Subject: Mini sumo robot for our contests

Hello,

We are the contest team of a hobby robotics club, and we need an autonomous mini sumo robot: a small machine that finds its rival on a round table and pushes it off. We want one this year. We build and repair it ourselves, often at the ringside, so it must come apart with small hand tools.

The class rules fix much of it. The robot must drop freely into a 100 x 100 mm gauge, at any height, and weigh no more than 500 g ready to run. The ring is a smooth black disc 770 mm across, with a 25 mm white border, and stands 25 mm above the floor. Nothing may scratch the ring or cut a hand. We must be able to switch the drive off by hand, whatever the program is doing.

Rivals weigh up to 500 g too, and most are low. We want to push with 6 N, cross the ring at 0.3 m/s or better, notice a rival 250 mm ahead, and stop at the border rather than drive over the edge. It will lose sometimes, and must survive the fall.

It should run on 9 V block batteries (IEC 6LR61), which we buy by the box. A set should last a quarter of an hour of bouts, and we have about two minutes to change it.

We can spend about $400 on materials, bought parts and outside work; our own hours are free. We have a bench with soldering gear and hand tools. Around us are the usual job shops: foundries, plastics and rubber moulders, machine shops, sheet-metal and welding firms, 3D printing services, platers and painters. Circuit boards and components come by mail order.

Could you send us a design we can start building from?

Regards,
The contest team

## Design

## 500 g against 500 g

Both robots weigh the same, so the bout goes to the one with more grip that stays flat on the ring. Four cases size the design:

- **Push:** 6 N, met a third of the way up whatever touches the rival.
- **Fall:** 0.5 kg x 9.81 x 0.025 m = 0.12 J, perhaps on one corner.
- **Border:** from full speed to rest within 25 mm of white.
- **Stall:** both wheels held, with the batteries sagging.

## Keeping the lip on the ring

A low rival has to be undercut, so a steel scoop leads, with its lip on the ring. Two driven wheels at the rear and the lip make three supports, which stand without levelling.

| Choice | Taken | Weighed against it | Why that loses |
|---|---|---|---|
| Supports | two wheels and the lip | four wheels | the lip becomes a fifth support and may hang clear; two 32 mm wheels in line also use 64 of the 100 mm |
| Scoop | fixed | hinged | a hinged 70 g scoop presses its lip down with half its weight, 0.34 N; fixed, it carries 1.2 N of the robot |
| Slope | 34° | 45° over the same 56 mm run | the push is met 18.8 mm up: 6 x 18.8 = 113 N mm, which lifts the lip |
| Weight | 2 mm brass base | aluminium base with tungsten ballast | tungsten eats into the $400 |
| Drive | small 150:1 gearmotors | modified micro servos | at 100 rpm a 32 mm wheel gives 0.17 m/s |
| Supply | two batteries, two rails | one battery for all | the controller resets at stall |

I estimate 495 g in all, centred 20.6 mm ahead of the axle. That holds the lip down with 4.86 N x 20.6 mm = 100 N mm. At 34° the push is met 12.7 mm up and takes 6 x 12.7 = 76 N mm, so the lip stays down. Met above 100 / 6 = 16.7 mm, the same push lifts it.

The base is the ballast. Its 10.8 cm³ weighs 92 g in brass and would weigh 29 g in aluminium. It lies 2 mm over the ring, and its nose runs far forward, where it loads the lip.

## Turning 6 N into torque

Each wheel needs 3 N x 16 mm = 0.048 N m. The gearmotor stalls at 0.235 N m on 6 V; about a quarter of that, 0.058 N m, is what I allow as lasting. At 210 rpm the robot runs at 0.35 m/s. Coreless gearmotors would be more efficient, but they cost more.

In the push the lip keeps (100 - 76) / 83 = 0.3 N, so the tyres carry about 4.6 N. Pushing with 6 N then needs a friction coefficient of 1.3. That calls for soft, clean silicone, cast on the hubs.

The motors lie end to end across the body. The tyre's middle is 8.5 mm outside the gearbox face. With 2.3 N of weight and 3 N of drive, the 3 mm shaft sees 3.8 x 8.5 / 2.65 = 12 MPa in bending. Under a side blow the hub moves in by 0.2 mm at most; then a nylon washer on the motor mount takes the thrust.

## Two batteries, because of the stall

Held wheels draw about 2 A. Across a block's 2 ohm or so that costs 4 V and leaves 5 V, too little for a 5 V regulator. So one battery feeds the motors and the other the logic.

Laid flat side by side they would be 53 mm deep, and the gauge leaves only 43 mm behind the scoop. They therefore lie stacked over the motors, between a tray, a roof and a rear plate. A sponge pad at one end takes up the 2 mm by which their lengths differ. A second one, under the roof, presses on cells 16.8 mm or thicker; thinner ones are only kept in, by roof and rear plate.

A latching button in the right flank is to open the electronic switches of both rails, whatever the controller does.

## Seeing the rival and the white line

An infrared range module looks level through a hooded window in the scoop. It is rated from 100 to 800 mm, and its lenses sit 55 mm behind the lip, so it covers 45 to 745 mm ahead. Two infrared eyes, 58 mm apart in the fascia, add the near field and tell left from right.

The edge sensors look down 13.5 mm behind the lip. When they meet the border head on, 11 mm of ring remain before the lip's corners. Placed just ahead of the wheels, 64 mm behind the lip, they would report the border with the lip already 39 mm over the edge.

## One robot, no dies

For one robot, press tools and die casting are out. Most metal pieces start as flat blanks, which a laser cuts cheaply. Blocks are milled only where threads must run in from several sides.

| Pieces | Material | Process | What it asks of the shape |
|---|---|---|---|
| Base plate | brass C260, 2 mm | laser, drilled, reamed | nine pressed dowels locate the mounts, supports and crossbar |
| Motor mounts, scoop supports, crossbar | aluminium 6061-T6 | milled, anodised | each pair is one shape, used left and right |
| Motor cap | aluminium 6061-T6, 3 mm | laser, drilled, anodised | flat |
| Tray, cover, rear and side plates | aluminium 5052-H32, 1 mm; side plates 2 mm | laser; tray and cover folded | 1 mm inner bend radius |
| Scoop | steel S355, 1.5 mm | laser, one fold, lip ground | reliefs beside the fold |
| Hood | steel DC01, 1 mm | laser, two folds | soldered to the scoop before painting |
| Hubs | aluminium 6061-T6 | turned, cross-drilled | groove and holes to key the tyre |
| Tyres | silicone | cast on the hubs | hole to reach the set screw |
| Eye and lamp holders | PA12 | powder printed | slanted bores and slits need no tools |
| Pads | sponge rubber | cut | flat |
| Boards | FR4 | etched, soldered | outlines that clear the scoop supports and the batteries |

Gearmotors, range module, sensors, lamps, switch, plugs, spacers and screws are bought.

## Wires, assembly and ringside work

Only the wheels and their shafts turn, so no wire crosses a joint. Motor leads pass through a notch in the tray's foot. A ten-way harness joins the main board under the scoop to the sensor board above, down the left flank. Each battery has a slack loop there, so that it comes right out with its clip on.

Assembly runs upwards from the base: dowels and standoffs, motors in their mounts, crossbar, cap, wheels, scoop supports, tray, main board, sensor board, side plates, scoop, cover, batteries, rear plate.

Two screws free the rear plate for a battery change. Two more free the scoop, and then a driver reaches all four main board screws. The base has a window for the programming socket, which isn't in the model yet.

## Check against the brief

| Target | Verdict |
|---|---|
| 100 x 100 mm gauge | met: 98 mm over tyres and side plates, 99.2 mm from lip to rear screw heads, with the battery leads tucked in; only 0.8 mm is spare in length, so the finished robot is tried in the gauge |
| 500 g | to be tested: 495 g is an estimate, with 5 g to spare; if it is over, the base's windows must grow |
| Push 6 N | to be tested: torque is there, the friction of 1.3 is not proven |
| 0.3 m/s | met: 0.35 m/s unloaded; at 0.3 m/s each motor still gives 0.235 x (1 - 0.3 / 0.35) = 0.03 N m, or 2 N at the tyre |
| Rival at 250 mm | to be tested: within the module's rating, but rivals may be glossy black, and low ones may pass under its axis, 27.5 mm up; tell me their heights, as it may have to sit lower |
| Stop at the border | to be tested: about 9 mm estimated, 11 mm available head on; if it needs more, cap the speed at 0.3 m/s |
| Survive the fall | to be tested: 0.12 J, against an estimated 0.2 J before the lip yields; a landing on one wheel, and so on its shaft, must still be worked out |
| No scratches or cuts | to be tested: the lip has a 0.2 mm land and rounded corners; the screw heads under the tail need polishing if they mark the ring |
| Drive off by hand | not shown yet: the button is to cut both rails, but their electronic switches aren't in the model and must be drawn first |
| 15 minutes a set | to be tested: 0.65 A for 0.25 h is 0.16 Ah of a nominal 0.55 Ah, but alkaline blocks give far less at that current; if a set falls short, the program must save current between pushes |
| Battery change in two minutes | to be tested: two screws, one key |
| 9 V blocks | met: two, of the standard's largest size or up to 2 mm less |
| Small hand tools | met for all that is screwed or plugged; soldered, glued and pressed joints stay together |
| $400 | not costed; served by stock gearmotors, a brass base as ballast, and laser-cut sheet without dies; shop quotes must be added up before you order |

These weak spots stay open:

- A level push of about 3 N at the hood's height, 32 mm up, lifts the lip. Two screw heads under the tail then catch the robot after a few degrees. Do any rivals push that high? If so, weight must move forward.
- Hard starts lift the lip too, near 0.95 g, so the program must ramp the motors up.
- There are no encoders, so moves are timed and drift as the battery sags.
- The drive battery is likely to be the first thing you change.
- The boards are drawn bare: circuits and tracks must follow before you have them made, and the program before the first run.

design.py (build123d, millimetres) builds the pieces and their assembly, and ends with product, the parts list, where each made piece names the folder of its shop programs. Its other words: bodies: what moves as one, the first standing still; joins: how the copies of a body hold; joints: a tree, each at 0 in the pose drawn; rolls: how it runs on the floor; cables: drawn only; order: each copy with the way it comes from, and how far; show: about six seconds of the product at work; along: threaded on before the wire is fixed; yearly: how many are made in a year; spec: the ratings, loads, sizes and flows of such a product; drives: what moves each axis; tools: tool points with their payload. Part 1 of 2:

FILE: design.py
"""Delta Force, an autonomous mini sumo robot: two geared wheels behind a steel scoop.

x runs across the robot, the scoop points to -y, and the axle lies over the origin.
"""
from math import cos, radians, sin, tan

from build123d import *


LOW = (Align.CENTER, Align.CENTER, Align.MIN)
HIGH = (Align.CENTER, Align.CENTER, Align.MAX)
SIDES = (-1, 1)

# Sheet and fasteners
SHEET = 1
BEND_R = 1
M1_6, M2, M2_5, M3 = 1.6, 2, 2.5, 3
PITCH = {M1_6: 0.35, M2: 0.4, M2_5: 0.45, M3: 0.5}
CLEAR = {M1_6: 1.8, M2: 2.4, M2_5: 2.9}
SINK = {M1_6: 3.6, M2: 4.5, M2_5: 5.6}  # ISO 7046 and ISO 10642 heads
THREAD_DEPTH, DRILL_DEPTH = 7, 8.5  # blind M2.5 holes
FRAME_SCREW_L, CAP_SCREW_L, BUTTON_SCREW_L, SIDE_SCREW_L, SET_SCREW_L, STUD_L, FACE_SCREW_L = 8, 8, 6, 6, 8, 6, 3
TAPPING_D, TAPPING_L, TAPPING_PILOT = 2.2, 6.5, 1.7
DOWEL_D, DOWEL_L, DOWEL_HOLE, DOWEL_DEPTH = 2, 6, 2.05, 4.5  # ISO 2338 m6: tight in the base, free in what stands on it
DOWEL_SEAT = 1.98  # reamed H7 in the base: 0.012 to 0.028 tight
LEAD_IN = 0.4

# Wheels
WIDTH = 98
WHEEL_D, TYRE_W, SHOULDER_R = 32, 12, 2.5
AXLE_Z = WHEEL_D / 2
TYRE_X = WIDTH / 2 - TYRE_W
WAIST_HALF = TYRE_X - 1  # the frame between the wheels
HUB_D = 23
DISH_D, DISH_DEPTH = 20, 1
GROOVE_D, GROOVE_Z, GROOVE_W = 21.4, 1.5, 5  # keeps the tyre from sliding off
PEG_D, PEG_DEPTH, PEG_PITCH = 3.5, 2.5, 60  # silicone fills these holes in the groove, and carries the torque
PEG_POINT = 0.3 * PEG_D
PEG_ANGLES = range(PEG_PITCH, 360, PEG_PITCH)  # from the set screw
SET_SCREW_Z = GROOVE_Z + GROOVE_W / 2
SET_SCREW_THREAD, SET_SCREW_OVERRUN = 11.3, 2.5  # from the rim; the tap drill runs past the axis
KEY_HOLE_D = 3.4  # through the tread
THRUST_BORE, THRUST_D, THRUST_T = 3.2, 7, 0.8  # the hub stops on this washer, which passes side blows to the mount

# Gearmotors (size N20)
MOTOR_W, MOTOR_H, GEARBOX_L, CAN_L = 12, 10, 9, 15
TERMINAL_L, TERMINAL_Y = 2, 4.5
BOSS_D, BOSS_L, FACE_SCREW_Y, FACE_THREAD = 4, 0.7, 4.5, 2.1
MOUNT_WALL = 1.5
MOTOR_X = WAIST_HALF - MOUNT_WALL  # the gearbox's face
SHAFT_D, SHAFT_L, SHAFT_FLAT, SHAFT_ROUND, SHAFT_INSIDE = 3, 10, 2.5, 2, 6
SHAFT_PLAY = 0.02

# Base plate
BASE_Z, BASE_T = 2, 2
BASE_TOP = BASE_Z + BASE_T
BASE_FRONT_Y, BASE_REAR_Y, BASE_HALF, WAIST_Y = -73.5, 16, 46, -19
BASE_WINDOW_Y, BASE_WINDOW = -43.5, (62, 17)  # a finger reaches the programming socket through it
REAR_WINDOW_Y, REAR_WINDOW = -1.5, (44, 15)  # under the motors

# Motor mounts and their cap
MOUNT_W, MOUNT_L = 12, 26
MOUNT_X = WAIST_HALF - MOUNT_W / 2
POCKET_R, POCKET_PLAY = 1.6, 0.2
POCKET_W, POCKET_Z = MOTOR_W + 2 * POCKET_R, AXLE_Z - MOTOR_H / 2 - POCKET_PLAY
CAP_Z, CAP_T = 22, 3
CAP_TOP = CAP_Z + CAP_T
CAP_WINDOW_X, CAP_WINDOW_Y, CAP_WINDOW = 11.5, -2, (18, 13)  # save weight
MOUNT_H = CAP_Z - BASE_TOP
MOUNT_SCREW_X, MOUNT_SCREW_Y, MOUNT_DOWEL_X = 32, 10.2, 26.5
MOUNT_SCREWS, MOUNT_DOWELS = ([(sx * x, sy * MOUNT_SCREW_Y) for sx in SIDES for sy in SIDES] for x in (MOUNT_SCREW_X, MOUNT_DOWEL_X))
TRAY_SCREW_X = 27

# Rear crossbar and plate
BAR_H, BAR_T, BAR_ROOT_R = 4, 2.8, 3.5
TONGUE_W, TONGUE_H, TONGUE_Y, REAR_Y = 18, CAP_TOP - BASE_TOP, 8.5, 14
BAR_DOWEL = (0, (TONGUE_Y + REAR_Y) / 2)
BAR_SCREWS = [(s * 5.5, BAR_DOWEL[1]) for s in SIDES]  # their heads are the tail skids, and catch the robot at 4 degrees if it rears
SKID_SEAT_D, SKID_SEAT_DEPTH = 5.5, 0.5  # spot faces in the base: the heads stand 1.1 over the ring, clear of it as the tyres sag
REAR_SCREW_Z = (12, 22)
REAR_HALF, REAR_TOP_HALF = 30, 5
REAR_Z, REAR_KNEE_Z, REAR_NECK_Z = 9, 23, 48
REAR_TOP_Z = 53  # the tip reaches past the upper battery's middle

# Scoop: lengths run up the slope from the lip
LIP_Y, SLOPE = -83, 34
SCOOP_W, SCOOP_L, SCOOP_T, SCOOP_BEND_R = 92, 68, 1.5, 2.5
LIP_BLUNT, LIP_CORNER_R = 0.3, 1.5  # the bevel leaves a land of 0.2, so that the lip cuts neither ring nor hand
SCOOP = Plane((0, LIP_Y, 0), x_dir=(1, 0, 0), z_dir=(0, -sin(radians(SLOPE)), cos(radians(SLOPE))))
SCOOP_SCREW_S = 50
HOOD_W, HOOD_L, HOOD_H, HOOD_S = 39, 11, 7, 56.5
WINDOW_S, SOLDER_GAP = 44, 0.15
SILL_W, SILL_L, RELIEF = HOOD_W - 2 * (SHEET + SOLDER_GAP), 10, 0.8  # the window's tongue, folded level as the hood's floor
LAMP_S, LAMP_PITCH, LAMP_D, LAMP_L, LAMP_SUNK = 64, 8, 3, 5.2, 2.8
LAMP_X = (-LAMP_PITCH, 0, LAMP_PITCH)

# Side plates and the supports behind them
SIDE_T, SIDE_Z, SIDE_NOSE_R, SIDE_TOP_R = 2, 4, 2.5, 6.5
SIDE_X = WIDTH / 2 - SIDE_T
SUPPORT_T, SUPPORT_Y, SUPPORT_TOP_R = 10, -52, 5.5
SUPPORT_X = SIDE_X - SUPPORT_T / 2
SUPPORT_SCREW_Y, SUPPORT_DOWEL_Y = (-41, -25), (-48.5, -31)
LEDGE_H, LEDGE_RELIEF_R = 1, 2.5  # the scoop's top edge butts on this ledge, which squares the lip and takes its blows
LOBE_Y = WAIST_Y - SIDE_TOP_R
LOBE_Z = (LOBE_Y - LIP_Y) * tan(radians(SLOPE)) - SIDE_TOP_R / cos(radians(SLOPE))
SIDE_SCREWS = [(LOBE_Y, LOBE_Z), (-47, 12)]
SIDE_THREAD = 4.8
SUPPORT_HOLE_Y, SUPPORT_HOLE_Z, SUPPORT_HOLE_D = -28, 21, 11  # saves weight

# Pillars, sensor board and cover
BOARD_T, BOARD_HOLE = 1.6, 2.7
PILLAR_X, PILLAR_Y, PILLAR_L, POST_L, HEX = 32, -4.5, 22, 14, 5
DECK_Z = CAP_TOP + PILLAR_L
DECK_TOP = DECK_Z + BOARD_T
DECK_HALF, DECK_FRONT_Y, DECK_BAY_HALF, DECK_BAY_Y = 42, -25, 29.5, -14.5
ROOF_Z = DECK_TOP + POST_L + SHEET
FASCIA_Y, FASCIA_Z, BROW_RUN, BROW_SLOPE, ROOF_REAR_Y = -26.5, 39, 10, 30, -1
FASCIA_W, BROW_W, ROOF_W, ROOF_CORNER_R = 87, 83, 81, 2
FASCIA_H = ROOF_Z - BROW_RUN * tan(radians(BROW_SLOPE)) - FASCIA_Z

# Eyes and lamps, and their holders
FLANGE_T, FLANGE_RIM, LENS_FIT = 1, 0.4, 0.2
LENS_PLAY = 0.6  # in the scoop's holes and the fascia's windows
EYE_X, EYE_PITCH, EYE_D, EYE_L, EYE_SUNK = 29, 8, 5, 8.6, 0.2
EYE_Z = DECK_Z + BOARD_T / 2
EMITTER_Z, DETECTOR_Z = (EYE_Z + s * EYE_PITCH / 2 for s in (1, -1))
EYE_HOLDER_W, EYE_HOLDER_Y = 7, FASCIA_Y - 1.2
EYE_BASE_Y = EYE_HOLDER_Y + EYE_SUNK + EYE_L
EYE_BRIDGE_W = 3  # where the bores open into the board's slot
LEAD_D, LEAD_PITCH, LEAD_HOLE, LEAD_TIP = 0.5, 2.54, 0.8, 1
EMITTER_PAD_Y, DETECTOR_PAD_Y, LAMP_PAD_Y = -17.8, -15.9, -23.2
LAMP_HOLDER_W, LAMP_HOLDER_Z, LAMP_HOLDER_REAR_Y, LAMP_TOE_Z, LAMP_TOE_Y, LAMP_SLIT = 23, 32, -21.5, 31, -28, 0.9
LAMP_BOSS_W, LAMP_BOSS_H = 5.6, 7.5
LAMP_SCREWS = [(s * 13.5, DECK_FRONT_Y + LAMP_BOSS_W / 2) for s in SIDES]

# Power switch, under the sensor board's right ear
SWITCH_X, SWITCH_Y, SWITCH_W, SWITCH_L = -39.3, 2, 8.5, 12  # y: its rear face
SWITCH_PIN_Y, SWITCH_PITCH, SWITCH_STEM, SWITCH_STEM_IN = -5.5, 2.5, 2.8, 4
KNOB_D, KNOB_L, KNOB_GAP = 6.5, 4, 2.5

# Batteries (IEC 6LR61, drawn at the largest size; each size may be 2 less) and their tray
CELL_L, CELL_W, CELL_H, SNAP_L, SNAP_PITCH = 46.4, 26.5, 17.5, 2.1, 12.7
SNAP_D = (5.8, 8.4)
CELL_X, CELL_Y = 22, 0.5  # the terminal face
CELL_Z = [CAP_TOP + CELL_H * (k + 0.5) for k in range(2)]
CLIP_W, CLIP_H, CLIP_T, CLIP_GAP = 25, 13, 4.5, 0.3
CLIP_X = CELL_X + CLIP_GAP + CLIP_T  # its back, which lies on the left wall
PAD = (30, 10, 4)  # soft sponge rubber (25 kPa at 40 %) over the upper battery
END_PAD, END_GAP = (28, 13, 6), 3.7  # the same sponge presses each battery to the left wall: by 2.3 at the largest, 0.3 at the smallest
TRAY_Y = -MOUNT_L / 2 - SHEET
TRAY_LEFT, TRAY_RIGHT, TRAY_DEPTH, TRAY_CORNER_R = CELL_X - CELL_L - END_GAP - SHEET, CLIP_X + SHEET, 27.5, 2
TRAY_WAIST_Z, TRAY_WALL_Z, TRAY_TOP = 23, 31, 60
TRAY_FOOT_HALF, TRAY_WAIST_HALF = 31, 22.5
TAB_X, TAB_W, TAB_L, TAB_SLOT = 16, 6, 1.5, (6.3, 2)  # the foot stands on the base, and two tabs drop into it
MOTOR_NOTCH = (16, 17)  # lets the motor leads through
FINGER_DEPTH, FINGER_Z = 12, 55  # both walls are cut back for finger and thumb, and for the clips' leads

# Range module (Sharp GP2D12)
RANGER_Z, RANGER_HOLES, RANGER_EAR_T = 27.5, 37, 1.5
RANGER_PLUG_Y, RANGER_PLUG_Z = 4.9, 6.5  # its socket's pins, from the back, and its floor, from the lenses' axis

# Main board
STANDOFF_D, STANDOFF_L = 4.2, 6
MAIN_Z = BASE_Z + STANDOFF_L
MAIN_TOP = MAIN_Z + BOARD_T
MAIN_FRONT_Y, MAIN_WING_HALF, WING_Y = -63, 45, -53
MAIN_SCREWS = [(s * x, y) for x, y in ((29, -57.5), (13.5, -29)) for s in SIDES]  # with the scoop off, a driver reaches all four

# Edge boards. Their sensors look down 13.5 behind the lip, from 0.6 inside the base: on a 25 mm border that leaves
#   11 mm of ring before the lip's corners, and the robot stops in 9
EDGE_X, EDGE_Y, EDGE_BODY, EDGE_LEADS = 40, -69.3, (2.9, 3.6, 1.7), (3.6, 1.8)  # onsemi QRE1113GR
EDGE_BOARD_Y, EDGE_BOARD, EDGE_T, EDGE_WINDOW = -65, (9, 13), 1.2, (8, 13)
STRIP_Y, STRIP_PITCH, STRIP_H, STRIP_PIN, STRIP_HOLE = -60.5, 2.54, 2.5, 0.64, 1  # the pin strip that hangs each under the main board
EDGE_Z = MAIN_Z - STRIP_H - EDGE_T

# JST headers: pitch, end margin, width, height, the body's offset from the pins, mated height, hole
PH = (2, 1.95, 4.5, 6, 0.55, 8, 0.75)
ZH = (1.5, 1.5, 3.5, 4.5, 0.45, 6, 0.73)
HEADER_WALL, HEADER_FLOOR, GRIP = 0.5, 1.5, 0.04
MOTOR_SOCKETS = [(-5, -31, 0), (5, -31, 0)]  # x, y and turn
LOGIC_SOCKET, DRIVE_SOCKET = (25, -24, 0), (25, -34, 0)
RANGE_SOCKET = (-26, -25, 90)
HARNESS_SOCKET, DECK_SOCKET = (32, -30, 90), (35.5, -16.3, 90)
HARNESS = ("+5V", "GND", "START", "EYE_RIGHT", "EYE_LEFT", "LAMP_LEFT", "LAMP_MID", "LAMP_RIGHT", "EMIT", "POWER")
HARNESS_WAYS = len(HARNESS)


# Features that several pieces share

def on_scoop(s, n=0):
    """y and z of the point s up the slope and n above the scoop's face."""
    point = SCOOP.from_local_coords((0, s, n))
    return point.Y, point.Z


def both_sides(half):
    """The closed outline of a symmetric piece, from the corners of its +x half."""
    return half + [(-x, y) for x, y in reversed(half)]


def tapped(size, thread=THREAD_DEPTH, drilled=DRILL_DEPTH):
    Hole(size / 2, thread)
    Hole((size - PITCH[size]) / 2, drilled)


def countersunk(size):
    CounterSinkHole(CLEAR[size] / 2, SINK[size] / 2, counter_sink_angle=90)


def dowel_hole():
    Hole(DOWEL_HOLE / 2, DOWEL_DEPTH)


def from_below(points, z=0):
    return [Location((x, y, z), (180, 0, 0)) for x, y in points]


def outward(side, x, y, z):
    """z points away from the robot's middle, y to the rear."""
    return Location((side * x, y, z), (0, side * 90, 0))


def forward(x, y, z):
    return Location((x, y, z), (90, 0, 0))


def rearward(x, y, z):
    return Location((x, y, z), (-90, 0, 0))


def on_board(socket, z=0):
    x, y, turn = socket
    return Location((x, y, z), (0, 0, turn))


def peg():
    """What a drill takes out below z = 0, and the silicone fills."""
    with BuildPart() as shape:
        Cylinder(PEG_D / 2, PEG_DEPTH, align=HIGH)
        with Locations((0, 0, -PEG_DEPTH)):
            Cone(0, PEG_D / 2, PEG_POINT, align=HIGH)
    return shape.part


def peg_places():
    """On the groove's floor, facing out."""
    return [Rot(0, 0, angle) * rearward(0, GROOVE_D / 2, SET_SCREW_Z) for angle in PEG_ANGLES]


def pin_row(series, ways):
    return [((k - (ways - 1) / 2) * series[0], 0) for k in range(ways)]


def bent_leads(path):
    """Both leads of a lamp, bent along path (y, z)."""
    with BuildPart() as leads:
        for s in SIDES:
            with BuildLine() as line:
                FilletPolyline([(s * LEAD_PITCH / 2, y, z) for y, z in path], radius=LEAD_D)
            with BuildSketch(Plane(line.wire() @ 0, z_dir=line.wire() % 0)):
                Circle(LEAD_D / 2)
            sweep(path=line.wire())
    return leads.part


def lens(d, length):
    """A lamp's domed body, standing on its flange."""
    with BuildPart() as body:
        Cylinder(d / 2, length - d / 2, align=LOW)
        Cylinder(d / 2 + FLANGE_RIM, FLANGE_T, align=LOW)
        with Locations((0, 0, length - d / 2)):
            Sphere(d / 2)
    return body.part


# Chassis

def base_blank():
    with BuildSketch() as blank:
        Polygon(*both_sides([(BASE_HALF, BASE_FRONT_Y), (BASE_HALF, WAIST_Y), (WAIST_HALF, WAIST_Y), (WAIST_HALF, BASE_REAR_Y)]), align=None)
        fillet(blank.vertices(), 1.5)
        with Locations((0, BASE_WINDOW_Y)):
            RectangleRounded(*BASE_WINDOW, 4, mode=Mode.SUBTRACT)
        with Locations((0, REAR_WINDOW_Y)):
            RectangleRounded(*REAR_WINDOW, 4, mode=Mode.SUBTRACT)
        with Locations([(s * EDGE_X, EDGE_BOARD_Y) for s in SIDES]):
            RectangleRounded(*EDGE_WINDOW, 1, mode=Mode.SUBTRACT)
        with Locations([(s * TAB_X, TRAY_Y + SHEET / 2) for s in SIDES]):
            RectangleRounded(*TAB_SLOT, 0.5, mode=Mode.SUBTRACT)
    return blank.sketch


BASE_SCREWS = MOUNT_SCREWS + [(s * SUPPORT_X, y) for s in SIDES for y in SUPPORT_SCREW_Y]
DOWELS = [*MOUNT_DOWELS, BAR_DOWEL, *((s * SUPPORT_X, y) for s in SIDES for y in SUPPORT_DOWEL_Y)]


def make_base_plate():
    """Heavy and low: it brings the robot up to its class's weight. Its nose holds the lip down, and guards the edge sensors."""
    with BuildPart() as base:
        extrude(base_blank(), BASE_T)
        with Locations(from_below(BASE_SCREWS)):
            countersunk(M2_5)
        with Locations(from_below(BAR_SCREWS)):
            CounterBoreHole(CLEAR[M2_5] / 2, SKID_SEAT_D / 2, SKID_SEAT_DEPTH)
        with Locations(MAIN_SCREWS):
            Hole(STANDOFF_D / 2)
        with Locations(DOWELS):
            Hole(DOWEL_SEAT / 2)
    return base.part


def make_motor_mount():
    """The gearbox's boss centres in the outer wall, and two screws draw its face against it; nothing squeezes the gearbox."""
    screws, dowels = ([(x - MOUNT_X, s * MOUNT_SCREW_Y) for s in SIDES] for x in (MOUNT_SCREW_X, MOUNT_DOWEL_X))
    axle_z = AXLE_Z - BASE_TOP
    with BuildPart() as mount:
        Box(MOUNT_W, MOUNT_L, MOUNT_H, align=LOW)
        with BuildSketch(Plane.XY.offset(POCKET_Z - BASE_TOP)):
            with Locations((MOTOR_X - MOUNT_X, 0)):
                RectangleRounded(2 * MOUNT_W, POCKET_W, POCKET_R, align=(Align.MAX, Align.CENTER))
        extrude(amount=MOUNT_H, mode=Mode.SUBTRACT)
        with Locations(outward(1, MOUNT_W / 2, 0, axle_z)):
            Hole(BOSS_D / 2)
        with Locations([outward(1, MOUNT_W / 2, s * FACE_SCREW_Y, axle_z) for s in SIDES]):
            countersunk(M1_6)
        with Locations([(x, y, MOUNT_H) for x, y in screws], from_below(screws)):
            tapped(M2_5, drilled=MOUNT_H)
        with Locations(from_below(dowels)):
            dowel_hole()
        with Locations(forward(TRAY_SCREW_X - MOUNT_X, 0, axle_z)):
            Hole(M2_5 / 2)
    return mount.part


def cap_blank():
    with BuildSketch() as blank:
        Rectangle(2 * WAIST_HALF, MOUNT_L)
        with Locations((0, TONGUE_Y - 0.5)):
            Rectangle(TONGUE_W + 1, MOUNT_L, align=(Align.CENTER, Align.MIN), mode=Mode.SUBTRACT)
        fillet(blank.vertices(), 1)
        with Locations([(s * CAP_WINDOW_X, CAP_WINDOW_Y) for s in SIDES]):
            RectangleRounded(*CAP_WINDOW, 3, mode=Mode.SUBTRACT)
    return blank.sketch


PILLARS = [(s * PILLAR_X, PILLAR_Y) for s in SIDES]


def make_motor_cap():
    """It seats on both mounts, 1 mm over the gearboxes, and carries the batteries and the pillars."""
    with BuildPart() as cap:
        extrude(cap_blank(), CAP_T)
        with Locations(MOUNT_SCREWS):
            Hole(CLEAR[M2_5] / 2)
        with Locations(from_below(PILLARS)):
            countersunk(M2_5)
    return cap.part


def crossbar_plan():
    """The back face lies at y = 0."""
    front = TONGUE_Y - BASE_REAR_Y
    with BuildSketch() as plan:
        Polygon(*both_sides([(TONGUE_W / 2, front), (TONGUE_W / 2, -BAR_T), (WAIST_HALF, -BAR_T), (WAIST_HALF, 0)]), align=None)
        fillet(plan.vertices().group_by(Axis.Y)[1].sort_by(Axis.X)[1:3], BAR_ROOT_R)
    return plan.sketch


def tongue_plan():
    with BuildSketch() as plan:
        with Locations((0, REAR_Y - BASE_REAR_Y)):
            Rectangle(TONGUE_W, REAR_Y - TONGUE_Y, align=(Align.CENTER, Align.MAX))
    return plan.sketch


def make_crossbar():
    """The rear bumper; its tongue carries the rear plate."""
    with BuildPart() as bar:
        extrude(crossbar_plan(), BAR_H)
        extrude(tongue_plan(), TONGUE_H)
        with Locations(from_below([(x, y - BASE_REAR_Y) for x, y in BAR_SCREWS])):
            tapped(M2_5)
        with Locations(from_below([(0, BAR_DOWEL[1] - BASE_REAR_Y)])):
            dowel_hole()
        with Locations([rearward(0, 0, z - BASE_TOP) for z in REAR_SCREW_Z]):
            Hole(M2_5 / 2)
    return bar.part


def rear_plate_blank():
    with BuildSketch() as blank:
        Polygon(*both_sides([(REAR_HALF, 0), (REAR_HALF, REAR_KNEE_Z - REAR_Z), (REAR_TOP_HALF, REAR_NECK_Z - REAR_Z),
                             (REAR_TOP_HALF, REAR_TOP_Z - REAR_Z)]), align=None)
        fillet(blank.vertices(), 2)
        with Locations([(0, z - REAR_Z) for z in REAR_SCREW_Z]):
            Circle(CLEAR[M2_5] / 2, mode=Mode.SUBTRACT)
    return blank.sketch


def make_rear_plate():
    """Keeps both batteries in the tray."""
    with BuildPart() as plate:
        extrude(rear_plate_blank(), SHEET)
    return plate.part


def tray_foot():
    """The part of the front wall that lies on the motor mounts, seen from the front."""
    with BuildSketch() as foot:
        Polygon(*both_sides([(TRAY_FOOT_HALF, BASE_TOP), (TRAY_FOOT_HALF, TRAY_WAIST_Z), (TRAY_WAIST_HALF, TRAY_WAIST_Z),
                             (TRAY_WAIST_HALF, TRAY_WALL_Z)]), align=None)
        with Locations((0, BASE_TOP)):
            Rectangle(*MOTOR_NOTCH, align=(Align.CENTER, Align.MIN), mode=Mode.SUBTRACT)
        fillet(foot.vertices().filter_by_position(Axis.Y, BASE_TOP, TRAY_WAIST_Z), 1)
        with Locations([(s * TAB_X, BASE_TOP) for s in SIDES]):
            Rectangle(TAB_W, TAB_L, align=(Align.CENTER, Align.MAX))
        fillet(foot.vertices().group_by(Axis.Y)[0], 0.8)
        with Locations([(s * TRAY_SCREW_X, AXLE_Z) for s in SIDES]):
            Circle(CLEAR[M2_5] / 2, mode=Mode.SUBTRACT)
    return foot.sketch


STUDS = [(s * RANGER_HOLES / 2, RANGER_Z) for s in SIDES]


def tray_wall(start=0):
    """An end wall from the side, with its front at x = start."""
    cut_back = TRAY_DEPTH - FINGER_DEPTH
    with BuildSketch() as wall:
        Polygon((start, TRAY_WALL_Z), (cut_back, TRAY_WALL_Z), (cut_back, FINGER_Z), (TRAY_DEPTH, FINGER_Z), (TRAY_DEPTH, TRAY_TOP),
                (start, TRAY_TOP), align=None)
        fillet(wall.vertices().filter_by_position(Axis.X, cut_back, TRAY_DEPTH), TRAY_CORNER_R)
    return wall.sketch


def make_battery_tray():
    """Bulkhead and end walls round the batteries; the range module hangs on its front, which lies at y = 0."""
    with BuildPart() as tray:
        with BuildSketch(Plane.XY.offset(TRAY_WALL_Z)):
            for inset, mode in ((0, Mode.ADD), (SHEET, Mode.SUBTRACT)):
                with Locations((TRAY_LEFT + inset, inset)):
                    RectangleRounded(TRAY_RIGHT - TRAY_LEFT - 2 * inset, 2 * TRAY_DEPTH, BEND_R + SHEET - inset, align=Align.MIN, mode=mode)
        extrude(amount=TRAY_TOP - TRAY_WALL_Z)
        extrude(Plane.YZ * tray_wall(), WAIST_HALF, both=True, mode=Mode.INTERSECT)
        extrude(Plane.XZ * tray_foot(), SHEET, dir=(0, 1, 0))
        with Locations([forward(x, 0, z) for x, z in STUDS]):
            Hole(M2_5 / 2, SHEET)
    return tray.part


def pad_blank(size):
    with BuildSketch() as blank:
        RectangleRounded(size[0], size[1], 2)
    return blank.sketch


def foam_pad(size):
    with BuildPart() as pad:
        extrude(pad_blank(size), size[2])
    return pad.part


def make_battery_pad():
    return foam_pad(PAD)


def make_end_pad():
    return foam_pad(END_PAD)


# Scoop and body

def support_outline(hollow=True):
    """Seen from the side, with the lobe's centre over its origin. Not hollow, it runs straight up to the ledge's tip."""
    def seat(s, n=0):
        y, z = on_scoop(s, n - SCOOP_T)
        return y - LOBE_Y, z - BASE_TOP

    front, rear, tip = SUPPORT_Y - LOBE_Y, WAIST_Y - SHEET - LOBE_Y, seat(SCOOP_L, LEDGE_H)
    toe = (front, (SUPPORT_Y - LIP_Y) * tan(radians(SLOPE)) - SCOOP_T / cos(radians(SLOPE)) - BASE_TOP)
    with BuildSketch() as outline:
        Polygon((front, 0), (rear, 0), (rear, tip[1]), tip, *[seat(SCOOP_L)] * hollow, toe, align=None)
        fillet(outline.vertices().group_by(Axis.X)[-1].sort_by(Axis.Y)[-1], SUPPORT_TOP_R)
        if hollow:
            with Locations(Location(seat(SCOOP_L - LEDGE_RELIEF_R), SLOPE)):
                Circle(LEDGE_RELIEF_R, mode=Mode.SUBTRACT)
    return outline.sketch


SUPPORT_ORIGIN = Vector(0, LOBE_Y, BASE_TOP)
SUPPORT_SEAT = Plane(SCOOP.from_local_coords((0, SCOOP_SCREW_S, -SCOOP_T)) - SUPPORT_ORIGIN, x_dir=SCOOP.x_dir, z_dir=SCOOP.z_dir)


def make_scoop_support():
    """The scoop lies on its slope, the side plate on its flank; it serves left and right."""
    with BuildPart() as support:
        extrude(Plane.YZ * support_outline(), SUPPORT_T / 2, both=True)
        with Locations(from_below([(0, y - LOBE_Y) for y in SUPPORT_SCREW_Y]), SUPPORT_SEAT):
            tapped(M2_5)
        with Locations(from_below([(0, y - LOBE_Y) for y in SUPPORT_DOWEL_Y])):
            dowel_hole()
        with Locations([outward(s, SUPPORT_T / 2, y - LOBE_Y, z - BASE_TOP) for s in SIDES for y, z in SIDE_SCREWS]):
            tapped(M2, SIDE_THREAD, SUPPORT_T)
        with Locations(outward(1, 0, SUPPORT_HOLE_Y - LOBE_Y, SUPPORT_HOLE_Z - BASE_TOP)):
            Hole(SUPPORT_HOLE_D / 2)
    return support.part


SILL_ROOT = WINDOW_S - (SCOOP_BEND_R + SCOOP_T) * tan(radians(SLOPE) / 2)  # where its bend begins


def scoop_blank(sill=0):
    with BuildSketch() as blank:
        with Locations((0, SCOOP_L)):
            Rectangle(SCOOP_W, SCOOP_L - LIP_BLUNT, align=(Align.CENTER, Align.MAX))
        fillet(blank.vertices().group_by(Axis.Y)[0], LIP_CORNER_R)
        fillet(blank.vertices().group_by(Axis.Y)[-1], 1)
        with Locations((0, SILL_ROOT - RELIEF)):
            Rectangle(HOOD_W + 2 * SOLDER_GAP, HOOD_S + SOLDER_GAP - SILL_ROOT + RELIEF, align=(Align.CENTER, Align.MIN), mode=Mode.SUBTRACT)
            Rectangle(SILL_W, RELIEF + sill, align=(Align.CENTER, Align.MIN))
        with Locations([(s * SUPPORT_X, SCOOP_SCREW_S) for s in SIDES]):
            Circle(CLEAR[M2_5] / 2, mode=Mode.SUBTRACT)
        with Locations([(x, LAMP_S) for x in LAMP_X]):
            Circle((LAMP_D + LENS_PLAY) / 2, mode=Mode.SUBTRACT)
    return blank.sketch


def make_scoop():
    """The lip is bevelled from below, so that it lies flat on the ring."""
    with BuildPart() as scoop:
        extrude(scoop_blank(), SCOOP_T)
        with BuildSketch(Plane.XZ.offset(-SILL_ROOT)):
            Rectangle(SILL_W, SCOOP_T, align=(Align.CENTER, Align.MIN))
        fold = revolve(axis=Axis((0, SILL_ROOT, -SCOOP_BEND_R), (-1, 0, 0)), revolution_arc=SLOPE)
        extrude(fold.faces().sort_by(Axis.Y)[-1], SILL_L)
        with BuildSketch(Plane.YZ):
            Polygon((0, 0), (SCOOP_T / tan(radians(SLOPE)), 0), (0, SCOOP_T), align=None)
        extrude(amount=SCOOP_W / 2, both=True, mode=Mode.SUBTRACT)
    return scoop.part


HOOD_RAKE = (HOOD_H - BEND_R - SHEET) * tan(radians(SLOPE))  # the cheeks' front edges stand square to the scoop


def make_hood():
    """A visor with two cheeks that reach through the scoop's window; the origin is on its top rear edge."""
    with BuildPart() as hood:
        with BuildSketch(Plane.XZ):
            for inset, mode in ((0, Mode.ADD), (SHEET, Mode.SUBTRACT)):
                with Locations((0, -inset)):
                    RectangleRounded(HOOD_W - 2 * inset, 2 * HOOD_H, BEND_R + SHEET - inset, align=(Align.CENTER, Align.MAX), mode=mode)
        extrude(amount=HOOD_L)
        with BuildSketch(Plane.YZ):
            Polygon((0, 0), (-HOOD_L, 0), (-HOOD_L, -BEND_R - SHEET), (HOOD_RAKE - HOOD_L, -HOOD_H), (0, -HOOD_H), align=None)
        extrude(amount=HOOD_W, both=True, mode=Mode.INTERSECT)
    return hood.part


def side_blank():
    """With the lobe's screw at its origin."""
    slope = tan(radians(SLOPE))
    corners = [(LIP_Y + SIDE_Z / slope, SIDE_Z), (WAIST_Y, SIDE_Z), (WAIST_Y, (WAIST_Y - LIP_Y) * slope)]
    with BuildSketch() as blank:
        Polygon(*[(y - LOBE_Y, z - LOBE_Z) for y, z in corners], align=None)
        fillet(blank.vertices().sort_by(Axis.Y)[-1], SIDE_TOP_R)
        fillet(blank.vertices().group_by(Axis.Y)[0], SIDE_NOSE_R)
    return blank.sketch


def side_plate(outside):
    with BuildPart() as plate:
        extrude(side_blank(), SIDE_T)
        with Locations([Location((y - LOBE_Y, z - LOBE_Z, SIDE_T * (outside > 0)), (180 * (outside < 0), 0, 0)) for y, z in SIDE_SCREWS]):
            countersunk(M2)
    return plate.part


def make_left_side_plate():
    return side_plate(1)


def make_right_side_plate():
    return side_plate(-1)


def eye_outline(more=0):
    with BuildSketch() as outline:
        SlotCenterToCenter(EYE_PITCH, EYE_HOLDER_W + more, rotation=90)
    return outline.sketch


def make_cover():
    """Fascia, brow and roof in one; the origin is on the fascia's lower front edge."""
    top, depth = ROOF_Z - FASCIA_Z, ROOF_REAR_Y - FASCIA_Y
    with BuildPart() as cover:
        with BuildSketch(Plane.YZ) as section:
            for inset, mode in ((0, Mode.ADD), (SHEET, Mode.SUBTRACT)):
                knee = (inset, FASCIA_H - inset * tan(radians(90 - BROW_SLOPE) / 2))
                ridge = (BROW_RUN + inset * tan(radians(BROW_SLOPE) / 2), top - inset)
                with BuildLine():
                    skin = FilletPolyline((inset, 0), knee, ridge, (depth, top - inset), radius=BEND_R + SHEET - inset)
                    Polyline(skin @ 1, (depth, 0), skin @ 0)
                make_face(mode=mode)
        extrude(amount=FASCIA_W / 2, both=True)
        with BuildSketch() as plan:
            Polygon(*both_sides([(FASCIA_W / 2, 0), (FASCIA_W / 2, SHEET), (BROW_W / 2, BROW_RUN), (ROOF_W / 2, depth)]), align=None)
            fillet(plan.vertices().group_by(Axis.Y)[-1], ROOF_CORNER_R)
        extrude(amount=top, mode=Mode.INTERSECT)
        with BuildSketch(Plane.XZ):
            with Locations([(s * EYE_X, EYE_Z - FASCIA_Z) for s in SIDES]):
                add(eye_outline(LENS_PLAY))
        extrude(amount=-SHEET, mode=Mode.SUBTRACT)
        with Locations([(x, y - FASCIA_Y, top) for x, y in PILLARS]):
            Hole(CLEAR[M2_5] / 2, SHEET)
    return cover.part


def make_eye_holder():
    """It aims and shades an emitter and a detector. Its nose, at z = 0, stands ahead of both lenses, and passes blows to the board's edge."""
    with BuildPart() as holder:
        extrude(eye_outline(), EYE_HOLDER_Y - EYE_BASE_Y + FLANGE_T)
        chamfer(holder.edges().group_by(Axis.Z)[-1], 0.3)
        with GridLocations(0, EYE_PITCH, 1, 2):
            Hole((EYE_D + LENS_FIT) / 2)
        with Locations((0, 0, EYE_HOLDER_Y - DECK_FRONT_Y)):
            Box(2 * EYE_HOLDER_W, BOARD_T + LENS_FIT, EYE_L, align=HIGH, mode=Mode.SUBTRACT)
            Box(EYE_BRIDGE_W, EYE_PITCH, EYE_L, align=HIGH, mode=Mode.SUBTRACT)
    return holder.part


LAMP_Y, LAMP_Z = on_scoop(LAMP_S, -LAMP_SUNK)


def make_lamp_holder():
    """It hangs under the sensor board, at z = 0, and seats each lamp's flange square to the scoop; slits take the leads."""
    face = FLANGE_T - LAMP_SUNK
    brow_z = (DECK_FRONT_Y - LIP_Y) * tan(radians(SLOPE)) + face / cos(radians(SLOPE))
    toe = on_scoop(LAMP_S - LAMP_D, face)
    corners = [(LAMP_HOLDER_REAR_Y, DECK_Z), (DECK_FRONT_Y, DECK_Z), (DECK_FRONT_Y, brow_z), toe, (toe[0], LAMP_TOE_Z), (LAMP_TOE_Y, LAMP_TOE_Z),
               (LAMP_TOE_Y + LAMP_HOLDER_Z - LAMP_TOE_Z, LAMP_HOLDER_Z), (LAMP_HOLDER_REAR_Y, LAMP_HOLDER_Z)]
    with BuildPart() as holder:
        with BuildSketch(Plane.YZ):
            Polygon(*[(y, z - DECK_Z) for y, z in corners], align=None)
        extrude(amount=LAMP_HOLDER_W / 2, both=True)
        with Locations(LAMP_SCREWS):
            Box(LAMP_BOSS_W, LAMP_BOSS_W, LAMP_BOSS_H, align=HIGH)
            Hole(TAPPING_PILOT / 2, TAPPING_L - 0.5)
        with Locations([Location((x, LAMP_Y, LAMP_Z - DECK_Z), (SLOPE, 0, 0)) for x in LAMP_X]):
            Cylinder((LAMP_D + LENS_FIT) / 2 + FLANGE_RIM, LAMP_L, align=LOW, mode=Mode.SUBTRACT)
        with Locations([(x + s * LEAD_PITCH / 2, LAMP_PAD_Y + LAMP_SLIT / 2, 0) for x in LAMP_X for s in SIDES]):
            Box(LAMP_SLIT, LAMP_PAD_Y - LAMP_Y + LAMP_SLIT, DECK_Z, align=(Align.CENTER, Align.MAX, Align.MAX), mode=Mode.SUBTRACT)
    return holder.part


# Wheels: z runs outward from the inner face, and the set screw points along +y

SET_SCREW_AXIS = rearward(0, HUB_D / 2, SET_SCREW_Z)


def make_hub():
    drilled = peg()
    with BuildPart() as hub:
        Cylinder(HUB_D / 2, TYRE_W, align=LOW)
        with BuildSketch(Plane.XY.offset(GROOVE_Z)):
            Circle(HUB_D / 2)
            Circle(GROOVE_D / 2, mode=Mode.SUBTRACT)
        extrude(amount=GROOVE_W, mode=Mode.SUBTRACT)
        with Locations((0, 0, TYRE_W)):
            Hole(DISH_D / 2, DISH_DEPTH)
        with Locations(from_below([(0, 0)])):
            CounterSinkHole(SHAFT_D / 2, SHAFT_D / 2 + LEAD_IN, counter_sink_angle=90)
        with Locations(SET_SCREW_AXIS):
            tapped(M3, SET_SCREW_THREAD, HUB_D / 2 + SET_SCREW_OVERRUN)
        with Locations(peg_places()):
            add(drilled, mode=Mode.SUBTRACT)
    return hub.part


def make_tyre():
    """Moulded round its hub."""
    drilled = peg()
    with BuildPart() as tyre:
        Cylinder(WHEEL_D / 2, TYRE_W, align=LOW)
        fillet(tyre.edges().filter_by(GeomType.CIRCLE), SHOULDER_R)
        Hole(HUB_D / 2)
        with Locations((0, 0, GROOVE_Z)):
            Cylinder(HUB_D / 2, GROOVE_W, align=LOW)
        Hole(GROOVE_D / 2)
        with Locations(peg_places()):
            add(drilled)
        with Locations(rearward(0, WHEEL_D / 2, SET_SCREW_Z)):
            Hole(KEY_HOLE_D / 2, WHEEL_D / 2)
    return tyre.part


# Boards, bare

def main_outline():
    with BuildSketch() as outline:
        Polygon(*both_sides([(MAIN_WING_HALF, MAIN_FRONT_Y), (MAIN_WING_HALF, WING_Y), (WAIST_HALF, WING_Y), (WAIST_HALF, WAIST_Y)]), align=None)
        fillet(outline.vertices(), 1)
    return outline.sketch


POWER_SOCKETS = [*MOTOR_SOCKETS, LOGIC_SOCKET, DRIVE_SOCKET]
MAIN_HEADERS = [*((socket, PH, 2) for socket in POWER_SOCKETS), (RANGE_SOCKET, PH, 3), (HARNESS_SOCKET, ZH, HARNESS_WAYS)]
STRIPS = [(s * EDGE_X, STRIP_Y) for s in SIDES]


def make_main_board():
    """Controller, regulator, motor bridge and the eyes' amplifier; the edge boards hang under its wings."""
    with BuildPart() as board:
        extrude(main_outline(), BOARD_T)
        with Locations(MAIN_SCREWS):
            Hole(BOARD_HOLE / 2)
        with Locations(STRIPS), GridLocations(STRIP_PITCH, 0, 3, 1):
            Hole(STRIP_HOLE / 2)
        for socket, series, ways in MAIN_HEADERS:
            with Locations(on_board(socket)), Locations(pin_row(series, ways)):
                Hole(series[-1] / 2)
    return board.part


def edge_outline():
    with BuildSketch() as outline:
        RectangleRounded(*EDGE_BOARD, 1)
    return outline.sketch


def make_edge_board():
    """One edge sensor with its two resistors, all on the underside."""
    with BuildPart() as board:
        extrude(edge_outline(), EDGE_T)
        with Locations((0, STRIP_Y - EDGE_BOARD_Y)), GridLocations(STRIP_PITCH, 0, 3, 1):
            Hole(STRIP_HOLE / 2)
    return board.part


def deck_outline():
    with BuildSketch() as outline:
        Polygon(*both_sides([(DECK_HALF, DECK_FRONT_Y), (DECK_HALF, ROOF_REAR_Y), (DECK_BAY_HALF, ROOF_REAR_Y), (DECK_BAY_HALF, DECK_BAY_Y)]), align=None)
        fillet(outline.vertices(), 1)
    return outline.sketch


def make_sensor_board():
    """Eyes, lamps, start button and power switch; it reaches round the batteries."""
    with BuildPart() as board:
        extrude(deck_outline(), BOARD_T)
        with Locations(PILLARS):
            Hole(BOARD_HOLE / 2)
        with Locations(LAMP_SCREWS):
            Hole(CLEAR[M2] / 2)
        with Locations((SWITCH_X, SWITCH_PIN_Y)), GridLocations(SWITCH_PITCH, SWITCH_PITCH, 2, 3):
            Hole(LEAD_HOLE / 2)
        with Locations([(s * EYE_X, y) for s in SIDES for y in (EMITTER_PAD_Y, DETECTOR_PAD_Y)], [(x, LAMP_PAD_Y) for x in LAMP_X]):
            with GridLocations(LEAD_PITCH, 0, 2, 1):
                Hole(LEAD_HOLE / 2)
        with Locations(on_board(DECK_SOCKET)), Locations(pin_row(ZH, HARNESS_WAYS)):
            Hole(ZH[-1] / 2)
    return board.part


# Bought parts: their outer shapes, without contacts, windings, gears or clinch rings

def make_gearmotor():
    """The gearbox's face lies at z = 0."""
    with BuildPart() as motor:
        Box(MOTOR_H, MOTOR_W, GEARBOX_L, align=HIGH)
        with BuildSketch(Plane.XY.offset(-GEARBOX_L)):
            Circle(MOTOR_W / 2)
            Rectangle(MOTOR_H, 2 * MOTOR_W, mode=Mode.INTERSECT)
        extrude(amount=-CAN_L)
        Cylinder((BOSS_D - SHAFT_PLAY) / 2, BOSS_L, align=LOW)
        with Locations([(0, s * FACE_SCREW_Y) for s in SIDES]):
            Hole(M1_6 / 2, FACE_THREAD)
        with Locations([(0, s * TERMINAL_Y, -GEARBOX_L - CAN_L) for s in SIDES]):
            Box(1.5, 0.4, TERMINAL_L, align=HIGH)
        with Locations((0, 0, -SHAFT_INSIDE)):
            Cylinder(SHAFT_D / 2 + 0.01, SHAFT_L, align=LOW, mode=Mode.SUBTRACT)
    return motor.part


def make_motor_shaft():
    with BuildPart() as shaft:
        with Locations((0, 0, -SHAFT_INSIDE)):
            Cylinder((SHAFT_D - SHAFT_PLAY) / 2, SHAFT_INSIDE + SHAFT_L, align=LOW)
        chamfer(shaft.edges().sort_by(Axis.Z)[-1], 0.3)
        with Locations((0, SHAFT_FLAT - SHAFT_D / 2, SHAFT_ROUND)):
            Box(SHAFT_D, SHAFT_D, SHAFT_L, align=(Align.CENTER, Align.MIN, Align.MIN), mode=Mode.SUBTRACT)
    return shaft.part


SNAPS = [((0, s * SNAP_PITCH / 2), d) for s, d in zip(SIDES, SNAP_D)]


def make_battery():
    """The terminal face lies at z = 0."""
    with BuildPart() as cell:
        with BuildSketch():
            RectangleRounded(CELL_H, CELL_W, 2)
        extrude(amount=-CELL_L)
        chamfer(cell.edges().filter_by(Plane.XY), 0.5)
        for at, d in SNAPS:
            with Locations(at):
                Cylinder(d / 2, SNAP_L, align=LOW)
    return cell.part


def make_battery_clip():
    with BuildPart() as clip:
        with BuildSketch(Plane.XY.offset(CLIP_GAP)):
            RectangleRounded(CLIP_H, CLIP_W, 1)
        extrude(amount=CLIP_T)
        for at, d in SNAPS:
            with Locations(at):
                Cylinder((d - GRIP) / 2, SNAP_L, align=LOW, mode=Mode.SUBTRACT)
    return clip.part


def header_size(series, ways):
    pitch, margin, width = series[:3]
    return (ways - 1) * pitch + 2 * margin, width


def plug_room(series, ways, grip=0):
    """The plug's body and its key, which runs in a slot of the header's wall."""
    length, width = header_size(series, ways)
    with BuildSketch() as room:
        Rectangle(length - 2 * HEADER_WALL + grip, width - 2 * HEADER_WALL + grip)
        Rectangle(series[0] / 2, width / 2, align=(Align.CENTER, Align.MIN))
    return room.sketch


def header(series, ways):
    height, offset = series[3:5]
    with BuildPart() as part:
        with Locations((0, -offset)):
            Box(*header_size(series, ways), height, align=LOW)
        extrude(Pos(0, -offset, HEADER_FLOOR) * plug_room(series, ways), height, mode=Mode.SUBTRACT)
        with Locations(pin_row(series, ways)):
            Cylinder(LEAD_D / 2, BOARD_T + LEAD_TIP, align=HIGH)
    return part.part


def plug(series, ways):
    height, offset, mated = series[3:6]
    with BuildPart() as part:
        extrude(Pos(0, -offset, HEADER_FLOOR) * plug_room(series, ways, GRIP), height - HEADER_FLOOR)
        with Locations((0, -offset, height)):
            Box(*header_size(series, ways), mated - height, align=LOW)
    return part.part


def make_power_socket():
    return header(PH, 2)


def make_power_plug():
    return plug(PH, 2)


def make_range_socket():
    return header(PH, 3)


def make_range_plug():
    return plug(PH, 3)


def make_harness_socket():
    return header(ZH, HARNESS_WAYS)


def make_harness_plug():
    return plug(ZH, HARNESS_WAYS)


RANGER_SOCKET = rearward(0, RANGER_PLUG_Z, RANGER_PLUG_Y) * Rot(0, 0, 180)  # JST S3B-PH, keyed toward the lenses' side


def make_range_module():
    """Its back lies at z = 0, the lenses look along +z, and the socket opens toward +y."""
    with BuildPart() as module:
        Box(29.5, 13, 7.2, align=LOW)
        Box(29.5, 8.4, 12.5, align=LOW)
        with GridLocations(20, 0, 2, 1):
            Cylinder(3, 13.5, align=LOW)
        with BuildSketch():
            SlotCenterToCenter(RANGER_HOLES, 7.5)
            with GridLocations(RANGER_HOLES, 0, 2, 1):
                Circle(1.6, mode=Mode.SUBTRACT)
        extrude(amount=RANGER_EAR_T)
        with Locations(RANGER_SOCKET * Pos(0, -PH[4])):
            Box(*header_size(PH, 3), PH[3], align=LOW)
        extrude(RANGER_SOCKET * Pos(0, -PH[4], HEADER_FLOOR) * plug_room(PH, 3), PH[3], mode=Mode.SUBTRACT)
    return module.part


def make_edge_sensor():
    """It hangs under z = 0, with emitter and detector side by side."""
    with BuildPart() as sensor:
        Box(*EDGE_BODY, align=HIGH)
        with Locations(from_below([(0, s * EDGE_LEADS[1] / 2) for s in SIDES], -EDGE_BODY[2])):
            Hole(0.6, 0.2)
        with GridLocations(*EDGE_LEADS, 2, 2):
            Box(1, 0.5, 0.2, align=HIGH)
    return sensor.part


def make_pin_strip():
    """Its body hangs under z = 0, between the two boards."""
    with BuildPart() as strip:
        Box(3 * STRIP_PITCH, STRIP_PITCH, STRIP_H, align=HIGH)
        with Locations((0, 0, BOARD_T + LEAD_TIP)), GridLocations(STRIP_PITCH, 0, 3, 1):
            Box(STRIP_PIN, STRIP_PIN, BOARD_T + STRIP_H + EDGE_T + 2 * LEAD_TIP, align=HIGH)
    return strip.part


def make_power_switch():
    """Its rear face lies at z = 0, the button comes out along +z, and the pins point to -y."""
    with BuildPart() as switch:
        Box(SWITCH_W, SWITCH_W, SWITCH_L, align=HIGH)
        Box(SWITCH_STEM + 0.1, SWITCH_STEM + 0.1, SWITCH_STEM_IN + KNOB_GAP, align=HIGH, mode=Mode.SUBTRACT)
        with Locations(forward(0, -SWITCH_W / 2, SWITCH_PIN_Y - SWITCH_Y)), GridLocations(SWITCH_PITCH, SWITCH_PITCH, 2, 3):
            Cylinder(LEAD_D / 2, BOARD_T + LEAD_TIP, align=LOW)
    return switch.part


def make_power_button():
    with BuildPart() as button:
        with Locations((0, 0, KNOB_GAP)):
            Cylinder(KNOB_D / 2, KNOB_L, align=LOW)
            fillet(button.edges().sort_by(Axis.Z)[-1], 1)
            Box(SWITCH_STEM, SWITCH_STEM, KNOB_GAP + SWITCH_STEM_IN, align=HIGH)
    return button.part


def eye(pad_y, lead_end):
    """A 5 mm lamp that looks along -y, with its leads bent toward the board."""
    reach = pad_y - EYE_BASE_Y
    with BuildPart() as part:
        add(lens(EYE_D, EYE_L), rotation=(90, 0, 0))
        add(bent_leads([(-0.5, 0), (reach, 0), (reach, lead_end)]))
    return part.part


def make_eye_emitter():
    return eye(EMITTER_PAD_Y, DECK_Z - LEAD_TIP - EMITTER_Z)


def make_eye_detector():
    return eye(DETECTOR_PAD_Y, DECK_TOP + LEAD_TIP - DETECTOR_Z)


def make_lamp():
    """A 3 mm lamp square to the scoop, with its leads bent back and up into the sensor board."""
    root, knee = [(y - LAMP_Y, z - LAMP_Z) for y, z in (on_scoop(LAMP_S, n - LAMP_SUNK) for n in (0.5, -0.6))]
    with BuildPart() as lamp:
        add(lens(LAMP_D, LAMP_L), rotation=(SLOPE, 0, 0))
        add(bent_leads([root, knee, (LAMP_PAD_Y - LAMP_Y, knee[1]), (LAMP_PAD_Y - LAMP_Y, DECK_TOP + LEAD_TIP - LAMP_Z)]))
    return lamp.part


def make_pillar():
    with BuildPart() as pillar:
        with BuildSketch():
            RegularPolygon(HEX / 2, 6, major_radius=False, rotation=30)
            Circle(M2_5 / 2, mode=Mode.SUBTRACT)
        extrude(amount=PILLAR_L)
    return pillar.part


def make_roof_post():
    with BuildPart() as post:
        with BuildSketch():
            RegularPolygon(HEX / 2, 6, major_radius=False, rotation=30)
        extrude(amount=POST_L)
        Cylinder(M2_5 / 2, STUD_L, align=HIGH)
        with Locations((0, 0, POST_L)):
            Hole(M2_5 / 2, THREAD_DEPTH)
    return post.part


def hex_socket(across, depth):
    with BuildSketch() as key:
        RegularPolygon(across / 2, 6, major_radius=False)
    return extrude(key.sketch, -depth, mode=Mode.PRIVATE)


def countersunk_screw(size, length, key):
    with BuildPart() as screw:
        Cylinder(size / 2, length, align=HIGH)
        Cone(size / 2, SINK[size] / 2, (SINK[size] - size) / 2, align=HIGH)
        add(hex_socket(key, 1), mode=Mode.SUBTRACT)
    return screw.part


def make_frame_screw():
    return countersunk_screw(M2_5, FRAME_SCREW_L, 1.5)


def make_side_screw():
    return countersunk_screw(M2, SIDE_SCREW_L, 1.3)


def make_face_screw():
    return countersunk_screw(M1_6, FACE_SCREW_L, 0.9)


def make_tapping_screw():
    with BuildPart() as screw:
        Cylinder(2.1, 1.8, align=LOW)
        fillet(screw.edges().sort_by(Axis.Z)[-1], 0.9)
        Cylinder(TAPPING_D / 2, TAPPING_L - 1.8, align=HIGH)
        with Locations((0, 0, -TAPPING_L)):
            Cone(0.2, TAPPING_D / 2, 1.8, align=LOW)
        with Locations([Location((0, 0, 1.8), (0, 0, turn)) for turn in (0, 90)]):
            Box(2, 0.5, 1, align=HIGH, mode=Mode.SUBTRACT)
    return screw.part


def make_dowel():
    with BuildPart() as dowel:
        Cylinder(DOWEL_D / 2, DOWEL_L, align=LOW)
        chamfer(dowel.edges().filter_by(GeomType.CIRCLE), 0.2)
    return dowel.part


def make_thrust_washer():
    with BuildPart() as washer:
        Cylinder(THRUST_D / 2, THRUST_T, align=LOW)
        Hole(THRUST_BORE / 2)
    return washer.part

def make_button_screw(length=BUTTON_SCREW_L):
    with BuildPart() as screw:
        with BuildSketch(Plane.XZ):
            with BuildLine():
                crown = RadiusArc((2.35, 0.2), (1, 1.4), -2.8)
                Polyline(crown @ 1, (0, 1.4), (0, -length), (M2_5 / 2, -length), (M2_5 / 2, 0), (2.35, 0), crown @ 0)
            make_face()
        revolve(axis=Axis.Z)
        with Locations((0, 0, 1.4)):
            add(hex_socket(1.5, 1), mode=Mode.SUBTRACT)
    return screw.part


def make_set_screw():
    with BuildPart() as screw:
        Cylinder(M3 / 2, SET_SCREW_L, align=HIGH)
        chamfer(screw.edges().sort_by(Axis.Z)[0], 0.35)
        add(hex_socket(1.5, 2), mode=Mode.SUBTRACT)
    return screw.part


def make_standoff():
    with BuildPart() as standoff:
        Cylinder(STANDOFF_D / 2, STANDOFF_L, align=LOW)
        Hole(M2_5 / 2)
    return standoff.part


def make_stud():
    with BuildPart() as stud:
        Cylinder(M2_5 / 2, STUD_L, align=LOW)
    return stud.part


def make_nut():
    with BuildPart() as nut:
        with BuildSketch():
            RegularPolygon(HEX / 2, 6, major_radius=False, rotation=30)
        extrude(amount=2)
        with Locations((0, 0, 2)):
            Cone(2.35, 2, 0.75, align=LOW)
        Hole(M2_5 / 2)
    return nut.part


# Places. The robot's left is +x: copy 1 of a pair is on its right, copy 2 on its left.

MOTORS, WHEELS = ([outward(s, x, 0, AXLE_Z) * Rot(0, 0, 180) for s in SIDES] for x in (MOTOR_X, TYRE_X))  # flats and set screws face ahead
CELLS = [outward(1, CELL_X, CELL_Y, z) for z in CELL_Z]
RANGER = forward(0, TRAY_Y, RANGER_Z)
SWITCH = rearward(SWITCH_X, SWITCH_Y, DECK_Z - SWITCH_W / 2)
POWER_PLUGS = [on_board(socket, MAIN_TOP) for socket in POWER_SOCKETS]
RANGE_PLUGS = [on_board(RANGE_SOCKET, MAIN_TOP), RANGER * RANGER_SOCKET]
HARNESS_PLUGS = [on_board(HARNESS_SOCKET, MAIN_TOP), on_board(DECK_SOCKET, DECK_Z) * Rot(180, 0, 0)]

if __name__ == "__main__":
    mount, support, motor, shaft, hub, tyre = make_motor_mount(), make_scoop_support(), make_gearmotor(), make_motor_shaft(), make_hub(), make_tyre()
    battery, clip, edge_sensor, emitter, detector, lamp = make_battery(), make_battery_clip(), make_edge_sensor(), make_eye_emitter(), make_eye_detector(), make_lamp()
    power_socket, power_plug, range_plug = make_power_socket(), make_power_plug(), make_range_plug()
    harness_socket, harness_plug, pillar, post = make_harness_socket(), make_harness_plug(), make_pillar(), make_roof_post()
    frame_screw, button_screw, side_screw, set_screw = make_frame_screw(), make_button_screw(), make_side_screw(), make_set_screw()
    cap_screw, standoff, stud, nut = make_button_screw(CAP_SCREW_L), make_standoff(), make_stud(), make_nut()
    face_screw, tapping_screw, dowel, washer = make_face_screw(), make_tapping_screw(), make_dowel(), make_thrust_washer()
    edge_board, strip, eye_holder = make_edge_board(), make_pin_strip(), make_eye_holder()
    assembly = Compound(children=[
        Location((0, 0, BASE_Z)) * make_base_plate(),  # Base plate-1
        *[Location((s * MOUNT_X, 0, BASE_TOP), (0, 0, 90 - s * 90)) * mount for s in SIDES],  # Motor mount
        Location((0, 0, CAP_Z)) * make_motor_cap(),  # Motor cap-1
        Location((0, BASE_REAR_Y, BASE_TOP)) * make_crossbar(),  # Crossbar-1
        forward(0, REAR_Y + SHEET, REAR_Z) * make_rear_plate(),  # Rear plate-1
        Location((0, TRAY_Y, 0)) * make_battery_tray(),  # Battery tray-1
        *[Location(SUPPORT_ORIGIN + (s * SUPPORT_X, 0, 0)) * support for s in SIDES],  # Scoop support
        SCOOP.offset(-SCOOP_T).location * make_scoop(),  # Scoop-1
        Location((0, *on_scoop(HOOD_S))) * make_hood(),  # Hood-1
        Location((SIDE_X, LOBE_Y, LOBE_Z), (90, 90, 0)) * make_left_side_plate(),  # Left side plate-1
        Location((-WIDTH / 2, LOBE_Y, LOBE_Z), (90, 90, 0)) * make_right_side_plate(),  # Right side plate-1
        Location((0, FASCIA_Y, FASCIA_Z)) * make_cover(),  # Cover-1
        Location((0, ROOF_REAR_Y - PAD[1] / 2, ROOF_Z - SHEET - PAD[2])) * make_battery_pad(),  # Battery pad-1
        outward(1, TRAY_LEFT + SHEET, TRAY_Y + TRAY_DEPTH - FINGER_DEPTH - END_PAD[1] / 2, (TRAY_WALL_Z + TRAY_TOP) / 2) * make_end_pad(),  # End pad-1
        *[place * motor for place in MOTORS],  # Gearmotor
        *[place * shaft for place in MOTORS],  # Motor shaft
        *[outward(s, WAIST_HALF, 0, AXLE_Z) * washer for s in SIDES],  # Thrust washer
        *[place * hub for place in WHEELS],  # Hub
        *[place * tyre for place in WHEELS],  # Tyre
        *[place * rearward(0, SHAFT_FLAT - SHAFT_D / 2 + SET_SCREW_L, SET_SCREW_Z) * set_screw for place in WHEELS],  # Set screw, thread lock
        Location((0, 0, MAIN_Z)) * make_main_board(),  # Main board-1
        Location((0, 0, DECK_Z)) * make_sensor_board(),  # Sensor board-1
        *[Location((s * EDGE_X, EDGE_BOARD_Y, EDGE_Z)) * edge_board for s in SIDES],  # Edge board
        *[Location((s * EDGE_X, EDGE_Y, EDGE_Z)) * edge_sensor for s in SIDES],  # Edge sensor
        *[Location((x, y, MAIN_Z)) * strip for x, y in STRIPS],  # Pin strip
        SWITCH * make_power_switch(),  # Power switch-1
        SWITCH * make_power_button(),  # Power button-1
        *[forward(s * EYE_X, EYE_HOLDER_Y, EYE_Z) * eye_holder for s in SIDES],  # Eye holder
        Location((0, 0, DECK_Z)) * make_lamp_holder(),  # Lamp holder-1
        RANGER * make_range_module(),  # Range module-1
        *[Location((s * EYE_X, EYE_BASE_Y, EMITTER_Z)) * emitter for s in SIDES],  # Eye emitter
        *[Location((s * EYE_X, EYE_BASE_Y, DETECTOR_Z)) * detector for s in SIDES],  # Eye detector
        Location((LAMP_X[0], LAMP_Y, LAMP_Z)) * lamp,  # Red lamp-1
        Location((LAMP_X[1], LAMP_Y, LAMP_Z)) * lamp,  # Yellow lamp-1
        Location((LAMP_X[2], LAMP_Y, LAMP_Z)) * lamp,  # Green lamp-1
        *[place * battery for place in CELLS],  # Battery
        *[place * clip for place in CELLS],  # Battery clip
        *[place * power_socket for place in POWER_PLUGS],  # Power socket
        *[place * power_plug for place in POWER_PLUGS],  # Power plug
        RANGE_PLUGS[0] * make_range_socket(),  # Range socket-1
        *[place * range_plug for place in RANGE_PLUGS],  # Range plug
        *[place * harness_socket for place in HARNESS_PLUGS],  # Harness socket
        *[place * harness_plug for place in HARNESS_PLUGS],  # Harness plug
        *[Location((x, y, CAP_TOP)) * pillar for x, y in PILLARS],  # Pillar
        *[Location((x, y, DECK_TOP)) * post for x, y in PILLARS],  # Roof post
        *[Location((x, y, BASE_Z)) * standoff for x, y in MAIN_SCREWS],  # Board standoff
        *[forward(x, TRAY_Y + SHEET, z) * stud for x, z in STUDS],  # Stud
        *[forward(x, TRAY_Y - RANGER_EAR_T, z) * nut for x, z in STUDS],  # Nut
        *[place * frame_screw for place in from_below(BASE_SCREWS, BASE_Z)],  # Frame screw, thread lock
        *[place * frame_screw for place in from_below(PILLARS, CAP_Z)],  # Frame screw, thread lock
        *[Location((x, y, CAP_TOP)) * cap_screw for x, y in MOUNT_SCREWS],  # Cap screw, thread lock
        *[outward(sx, WAIST_HALF, sy * FACE_SCREW_Y, AXLE_Z) * face_screw for sx in SIDES for sy in SIDES],  # Face screw, thread lock
        *[Location((x, y, DECK_TOP)) * tapping_screw for x, y in LAMP_SCREWS],  # Holder screw
        *[Location((x, y, BASE_Z)) * dowel for x, y in DOWELS],  # Dowel
